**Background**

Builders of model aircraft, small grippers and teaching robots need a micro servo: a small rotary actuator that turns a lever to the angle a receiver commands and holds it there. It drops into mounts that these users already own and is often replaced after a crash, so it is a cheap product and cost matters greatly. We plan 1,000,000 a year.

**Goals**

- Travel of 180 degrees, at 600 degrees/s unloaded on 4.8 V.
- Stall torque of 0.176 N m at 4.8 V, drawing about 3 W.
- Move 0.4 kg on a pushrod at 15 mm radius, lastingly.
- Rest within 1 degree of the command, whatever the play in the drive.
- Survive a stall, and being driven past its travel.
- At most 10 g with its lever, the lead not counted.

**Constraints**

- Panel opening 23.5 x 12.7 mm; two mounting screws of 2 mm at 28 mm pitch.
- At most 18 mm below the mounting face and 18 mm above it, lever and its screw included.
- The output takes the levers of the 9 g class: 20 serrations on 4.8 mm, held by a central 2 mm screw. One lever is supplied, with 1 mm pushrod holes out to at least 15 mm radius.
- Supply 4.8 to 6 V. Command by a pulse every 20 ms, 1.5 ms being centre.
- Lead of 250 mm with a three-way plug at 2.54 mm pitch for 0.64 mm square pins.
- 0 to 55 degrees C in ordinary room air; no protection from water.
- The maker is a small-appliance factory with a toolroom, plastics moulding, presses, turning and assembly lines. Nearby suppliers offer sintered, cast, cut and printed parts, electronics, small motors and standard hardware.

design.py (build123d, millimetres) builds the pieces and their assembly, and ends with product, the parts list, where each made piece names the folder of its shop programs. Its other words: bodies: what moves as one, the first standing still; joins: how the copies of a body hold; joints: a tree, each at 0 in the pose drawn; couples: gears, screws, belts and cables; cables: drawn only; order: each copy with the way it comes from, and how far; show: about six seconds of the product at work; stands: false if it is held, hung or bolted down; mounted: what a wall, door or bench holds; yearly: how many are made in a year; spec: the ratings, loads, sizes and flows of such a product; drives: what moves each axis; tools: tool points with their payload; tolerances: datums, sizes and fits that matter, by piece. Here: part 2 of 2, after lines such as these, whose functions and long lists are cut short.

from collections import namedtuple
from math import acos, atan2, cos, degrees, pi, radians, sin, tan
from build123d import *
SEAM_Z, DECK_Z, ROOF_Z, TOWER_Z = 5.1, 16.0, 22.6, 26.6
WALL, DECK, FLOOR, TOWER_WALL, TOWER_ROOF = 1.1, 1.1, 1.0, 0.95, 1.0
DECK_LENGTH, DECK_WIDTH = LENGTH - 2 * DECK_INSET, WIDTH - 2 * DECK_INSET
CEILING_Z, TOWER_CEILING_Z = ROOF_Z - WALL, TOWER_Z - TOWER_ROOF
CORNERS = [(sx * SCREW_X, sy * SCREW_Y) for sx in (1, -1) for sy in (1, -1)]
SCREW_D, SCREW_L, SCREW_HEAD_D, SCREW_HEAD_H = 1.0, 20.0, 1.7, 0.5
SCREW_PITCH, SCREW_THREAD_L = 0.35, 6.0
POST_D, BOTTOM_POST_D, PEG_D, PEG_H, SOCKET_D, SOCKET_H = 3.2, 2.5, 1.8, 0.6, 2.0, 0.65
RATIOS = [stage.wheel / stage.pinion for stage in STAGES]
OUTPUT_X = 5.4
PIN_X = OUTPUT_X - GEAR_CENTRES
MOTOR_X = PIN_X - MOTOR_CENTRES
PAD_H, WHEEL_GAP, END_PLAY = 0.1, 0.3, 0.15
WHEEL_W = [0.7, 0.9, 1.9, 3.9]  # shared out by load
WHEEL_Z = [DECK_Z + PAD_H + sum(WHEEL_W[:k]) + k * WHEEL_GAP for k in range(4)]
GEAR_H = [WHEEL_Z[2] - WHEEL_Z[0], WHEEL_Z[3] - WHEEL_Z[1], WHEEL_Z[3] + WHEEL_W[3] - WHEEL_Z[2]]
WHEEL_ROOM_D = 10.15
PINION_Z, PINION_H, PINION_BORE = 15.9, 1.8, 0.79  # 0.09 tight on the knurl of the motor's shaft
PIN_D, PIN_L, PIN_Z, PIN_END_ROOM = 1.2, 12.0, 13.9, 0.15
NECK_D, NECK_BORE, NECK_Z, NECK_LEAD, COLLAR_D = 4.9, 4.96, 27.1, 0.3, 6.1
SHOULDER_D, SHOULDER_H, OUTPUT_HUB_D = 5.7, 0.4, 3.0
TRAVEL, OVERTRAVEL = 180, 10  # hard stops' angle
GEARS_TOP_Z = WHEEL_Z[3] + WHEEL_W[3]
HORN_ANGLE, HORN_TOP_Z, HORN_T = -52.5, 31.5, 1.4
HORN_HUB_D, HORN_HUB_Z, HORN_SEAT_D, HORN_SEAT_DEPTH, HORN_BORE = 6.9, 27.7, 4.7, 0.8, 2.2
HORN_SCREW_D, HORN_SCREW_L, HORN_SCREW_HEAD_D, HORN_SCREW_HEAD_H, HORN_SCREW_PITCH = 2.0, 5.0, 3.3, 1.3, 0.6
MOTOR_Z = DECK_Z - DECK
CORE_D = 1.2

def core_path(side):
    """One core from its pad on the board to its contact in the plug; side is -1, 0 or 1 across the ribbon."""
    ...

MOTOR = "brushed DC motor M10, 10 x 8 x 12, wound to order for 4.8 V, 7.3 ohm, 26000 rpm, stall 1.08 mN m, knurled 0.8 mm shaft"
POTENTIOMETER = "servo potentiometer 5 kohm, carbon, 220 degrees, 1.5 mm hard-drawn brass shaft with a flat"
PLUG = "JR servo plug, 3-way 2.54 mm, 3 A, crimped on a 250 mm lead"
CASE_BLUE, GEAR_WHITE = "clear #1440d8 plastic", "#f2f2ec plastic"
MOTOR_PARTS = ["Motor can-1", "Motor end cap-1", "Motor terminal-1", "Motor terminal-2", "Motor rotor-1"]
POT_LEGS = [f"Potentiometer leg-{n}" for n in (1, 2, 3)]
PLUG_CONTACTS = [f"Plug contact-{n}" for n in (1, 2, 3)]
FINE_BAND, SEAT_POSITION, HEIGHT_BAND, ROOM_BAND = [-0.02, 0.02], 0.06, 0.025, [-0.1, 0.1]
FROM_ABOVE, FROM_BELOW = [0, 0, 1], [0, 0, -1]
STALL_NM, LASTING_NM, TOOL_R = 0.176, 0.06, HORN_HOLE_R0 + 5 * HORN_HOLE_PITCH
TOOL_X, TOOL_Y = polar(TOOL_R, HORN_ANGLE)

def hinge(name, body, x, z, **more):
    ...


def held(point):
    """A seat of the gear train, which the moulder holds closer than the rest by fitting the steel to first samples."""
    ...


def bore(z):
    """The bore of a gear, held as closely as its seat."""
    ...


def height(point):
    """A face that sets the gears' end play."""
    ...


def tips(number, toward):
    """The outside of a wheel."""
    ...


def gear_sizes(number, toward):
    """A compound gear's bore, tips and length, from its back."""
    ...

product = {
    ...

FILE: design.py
    "pieces": {
        "Middle case": {"folder": "middle_case", "material": "PC", "finish": CASE_BLUE},
        "Top cover": {"folder": "top_cover", "material": "PC", "finish": CASE_BLUE},
        "Bottom cover": {"folder": "bottom_cover", "material": "PC", "finish": CASE_BLUE},
        "Label": {"folder": "label", "material": "PET", "finish": "#242226 plastic"},
        "Motor pinion": {"folder": "motor_pinion", "material": "PA6", "finish": GEAR_WHITE},
        "First gear": {"folder": "first_gear", "material": "PA6", "finish": GEAR_WHITE},
        "Second gear": {"folder": "second_gear", "material": "acetal (POM)", "finish": GEAR_WHITE},
        "Second pinion": {"folder": "second_pinion", "material": "stainless steel 420", "finish": "stainless steel"},
        "Third gear": {"folder": "third_gear", "material": "acetal (POM)", "finish": GEAR_WHITE},
        "Output gear": {"folder": "output_gear", "material": "acetal (POM)", "finish": GEAR_WHITE},
        "Horn": {"folder": "horn", "material": "acetal (POM)", "finish": "#eef3f6 plastic"},
        "Control board": {"folder": "control_board", "material": "FR4", "finish": "green plastic"},
        "Case screw": {"bought": "self-tapping micro screw PA1x20, cross recess, 1.7 mm pan head", "material": "steel", "finish": "zinc steel", "grams": 0.13,
                       "threads": [{"male": True, "d": SCREW_D, "pitch": -SCREW_PITCH, "from": [0, 0, SCREW_THREAD_L - SCREW_L], "to": [0, 0, -SCREW_L]}]},
        "Horn screw": {"bought": "self-tapping screw PA2x5, cross recess, 3.3 mm pan head", "material": "stainless steel 304", "finish": "stainless steel", "grams": 0.18,
                       "threads": [{"male": True, "d": HORN_SCREW_D, "pitch": -HORN_SCREW_PITCH, "from": [0, 0, 0], "to": [0, 0, -HORN_SCREW_L]}]},
        "Gear pin": {"bought": "ground shaft 1.2 h5 x 12 +-0.05, hardened", "material": "stainless steel 420", "finish": "stainless steel", "grams": 0.1},
        "Motor can": {"bought": MOTOR, "material": "steel", "finish": "zinc steel", "grams": 1.9},
        "Motor end cap": {"bought": MOTOR, "material": "PA6", "finish": "black plastic", "grams": 0.12},
        "Motor terminal": {"bought": MOTOR, "material": "phosphor bronze", "finish": "brass", "grams": 0.01},
        "Motor rotor": {"bought": MOTOR, "material": "steel", "finish": "copper", "grams": 1.15},
        "Potentiometer body": {"bought": POTENTIOMETER, "material": "PA6", "finish": "#0f8a55 plastic", "grams": 0.35},
        "Potentiometer rotor": {"bought": POTENTIOMETER, "material": "brass C360", "finish": "brass", "grams": 0.25},
        "Potentiometer leg": {"bought": POTENTIOMETER, "material": "brass C260", "finish": "zinc steel", "grams": 0.013},
        "Plug housing": {"bought": PLUG, "material": "PA6", "finish": "black plastic", "grams": 0.2},
        "Plug contact": {"bought": PLUG, "material": "phosphor bronze", "finish": "brass", "grams": 0.06},
    },
    "bodies": {
        "case": ["Middle case-1"],
        "output": ["Output gear-1", "Horn-1", "Horn screw-1", "Potentiometer rotor-1"],
        "third gear": ["Third gear-1"],
        "second gear": ["Second gear-1", "Second pinion-1"],
        "first gear": ["First gear-1"],
        "rotor": ["Motor rotor-1", "Motor pinion-1"],
    },
    "joins": [
        ["Motor can-1", "Middle case-1", "press"],  # on the crush ribs
        ["Motor pinion-1", "Motor rotor-1", "press"],  # on the knurl
        ["Gear pin-1", "Middle case-1", "press"],  # between the seat's flats
        ["Second gear-1", "Second pinion-1", "press"],  # moulded round the pinion's teeth and shrunk onto them
        ["Output gear-1", "Potentiometer rotor-1", "press"],  # on the shaft and its flat
        ["Potentiometer body-1", "Middle case-1", "snap"],
        *[["Control board-1", lead, "solder"] for lead in ["Motor terminal-1", "Motor terminal-2", *POT_LEGS]],
        ["Label-1", "Middle case-1", "glue"],  # it spans the lower seam and sticks to the bottom cover too
    ],
    "joints": [
        hinge("output", "output", OUTPUT_X, TOWER_CEILING_Z, range=[-TRAVEL / 2, TRAVEL / 2]),  # the controller's range; the lug meets its stops OVERTRAVEL further on
        hinge("third gear", "third gear", PIN_X, WHEEL_Z[3]),
        hinge("second gear", "second gear", OUTPUT_X, WHEEL_Z[2]),  # it turns on the potentiometer's shaft, not on the case
        hinge("first gear", "first gear", PIN_X, WHEEL_Z[1]),
        hinge("motor", "rotor", MOTOR_X, MOTOR_Z),
    ],
    "couples": [
        {"follows": "third gear", "drive": "output", "ratio": -RATIOS[3], "between": ["Third gear-1", "Output gear-1"]},
        {"follows": "second gear", "drive": "third gear", "ratio": -RATIOS[2], "between": ["Second pinion-1", "Third gear-1"]},
        {"follows": "first gear", "drive": "second gear", "ratio": -RATIOS[1], "between": ["First gear-1", "Second gear-1"]},
        {"follows": "motor", "drive": "first gear", "ratio": -RATIOS[0], "between": ["Motor pinion-1", "First gear-1"]},
    ],
    # With 4.8 V on the bridge, 1.08 mN m x 0.97 x 241 x 0.7 gives the stall torque, and 26000 rpm / 241 gives 60 degrees in under 0.1 s.
    # The last mesh's teeth bear 22 MPa at the rated torque and 64 at stall, against the acetal's 90 in bending.
    # The controller holds the motor to 4.8 V on any supply, and falls back to the rated torque after a second of stall.
    "drives": [{"joint": "output", "by": ["Motor can-1", "Motor rotor-1"], "rated": LASTING_NM, "peak": STALL_NM, "speed": 600, "brake": False}],
    "tools": [{"on": "Horn-1", "at": [OUTPUT_X + TOOL_X, TOOL_Y, HORN_TOP_Z - HORN_T / 2], "payload_kg": 0.4}],
    # Supply: 4.8 to 6 V from the receiver, on the red and brown cores; 0.12 A running and 0.64 A stalled, with pulses of 0.8 A at most.
    # Logic: the supply less a diode's 0.7 V, 7 mA, for the controller U1 and the potentiometer.
    # Motor: driven by U1 through the H-bridge Q1 to Q4, which bears 0.9 A; its two tags are soldered through the board.
    # Potentiometer: across the logic supply, 1 mA; its wiper goes to U1; its three legs are soldered through the board.
    # Command: a pulse every 20 ms on the orange core. There is no brake and no stop button; without pulses the motor is unpowered.
    # The three cores are one ribbon, drawn one by one
    "cables": [{"d": CORE_D, "finish": f"{colour} plastic", "through": core_path(side)} for side, colour in ((-1, "#ff8a1e"), (0, "#c8281a"), (1, "#6b3226"))],
    "order": [
        {"put": ["Middle case-1"]},
        {"group": "motor", "steps": [{"put": MOTOR_PARTS}, {"put": ["Motor pinion-1"], "from": FROM_ABOVE, "travel": 4}]},
        {"put": ["@motor"], "from": FROM_BELOW, "travel": 16},
        {"put": ["Potentiometer body-1", "Potentiometer rotor-1", *POT_LEGS], "from": FROM_BELOW, "travel": 23},
        {"put": ["Gear pin-1"], "from": FROM_ABOVE, "travel": 6},
        {"put": ["First gear-1"], "from": FROM_ABOVE, "travel": 12},
        {"group": "second", "steps": [{"put": ["Second pinion-1"]}, {"put": ["Second gear-1"], "from": FROM_BELOW, "travel": 4}]},  # the wheel is moulded round the pinion
        {"put": ["@second"], "from": FROM_ABOVE, "travel": 12},
        {"put": ["Third gear-1"], "from": FROM_ABOVE, "travel": 10},
        {"put": ["Output gear-1"], "from": FROM_ABOVE, "travel": 8},  # pressed against an anvil under the rotor; the flat sets the lug midway when the wiper is centred
        {"put": ["Top cover-1"], "from": FROM_ABOVE, "travel": 16},  # teeth and journals are greased first; the grease is left out
        {"put": ["Control board-1"], "from": FROM_BELOW, "travel": 5},
        {"put": ["Plug housing-1", *PLUG_CONTACTS], "from": FROM_ABOVE, "travel": 10},  # comes with the board, on its lead
        {"put": ["Bottom cover-1"], "from": FROM_BELOW, "travel": 8},
        {"put": [f"Case screw-{n}" for n in (1, 2, 3, 4)], "from": FROM_BELOW, "travel": 23},
        {"put": ["Label-1"], "from": [0, -1, 0], "travel": 5},
        {"put": ["Horn-1"], "from": FROM_ABOVE, "travel": 6},
        {"put": ["Horn screw-1"], "from": FROM_ABOVE, "travel": 8},
    ],
    "show": [
        {"move": {"output": 90}, "seconds": 1.2},
        {"move": {"output": -90}, "seconds": 2},
        {"move": {"output": 45}, "seconds": 1.4},
        {"move": {"output": -45}, "seconds": 0.9},
        {"move": {"output": 0}, "seconds": 0.6},
    ],
    # Each mesh's centres vary by 0.03 from the pin; four heights set each end play, 0.05 to 0.25, which leaves 0.05 between wheels
    "tolerances": {
        "Middle case": {"datums": [[-3.0, 4.0, DECK_Z], [PIN_X, 0, DECK_Z - DECK / 2]],
                        "features": [*[held([x, 0, DECK_Z - DECK / 2]) for x in (PIN_X, OUTPUT_X, MOTOR_X)],
                                     *[held([x + PEG_D / 2, y, DECK_Z + PEG_H / 3]) for x, y in CORNERS],
                                     height([PIN_X, 1.2, WHEEL_Z[0]]), height([OUTPUT_X + 1.3, 0, WHEEL_Z[1]])]},
        "Top cover": {"datums": [[-7.0, DECK_WIDTH / 2 - WALL / 2, DECK_Z], [PIN_X, 0, PIN_Z + PIN_L - 0.3]],
                      "features": [held([PIN_X, 0, PIN_Z + PIN_L - 0.3]), held([OUTPUT_X, 0, TOWER_CEILING_Z]),
                                   *[held([x, y, DECK_Z + SOCKET_H / 2]) for x, y in CORNERS],
                                   height([PIN_X - 1.2, 0, GEARS_TOP_Z + END_PLAY]), height([OUTPUT_X + SHOULDER_D / 2, 0, GEARS_TOP_Z + SHOULDER_H + END_PLAY]),
                                   {"at": [OUTPUT_X + WHEEL_ROOM_D / 2, 0, DECK_Z + 0.5], "size": ROOM_BAND}]},
        "Motor pinion": {"features": [bore(PINION_H / 2)]},
        "First gear": gear_sizes(0, 180),
        "Second gear": {"features": [tips(1, 180)]},
        "Second pinion": {"datums": [[-1.3, 0, 0], [0, 0, WHEEL_W[1]]], "features": [bore(WHEEL_W[1]), height([-1.3, 0, GEAR_H[1]])]},
        "Third gear": gear_sizes(2, 0),
        "Output gear": {"datums": [[0, 1.2, 0], [0, NECK_D / 2, TOWER_CEILING_Z - WHEEL_Z[3]]],
                        "features": [bore(0.8), tips(3, 180), {"at": [0, NECK_D / 2, TOWER_CEILING_Z - WHEEL_Z[3]], "size": FINE_BAND},
                                     height([0, (NECK_D + SHOULDER_D) / 4, WHEEL_W[3] + SHOULDER_H])]},
    },
    "stands": False,
    "mounted": ["Top cover-1"],
    "spec": {
        "grams": 10,
        "size": [None, None, HORN_TOP_Z - HORN_SEAT_DEPTH + HORN_SCREW_HEAD_H],
        "volts": 4.8,
        "watts": 3,
        "loads": [{"joint": "output", "newton_metres": STALL_NM}],
        "celsius": [0, 55],
    },
}
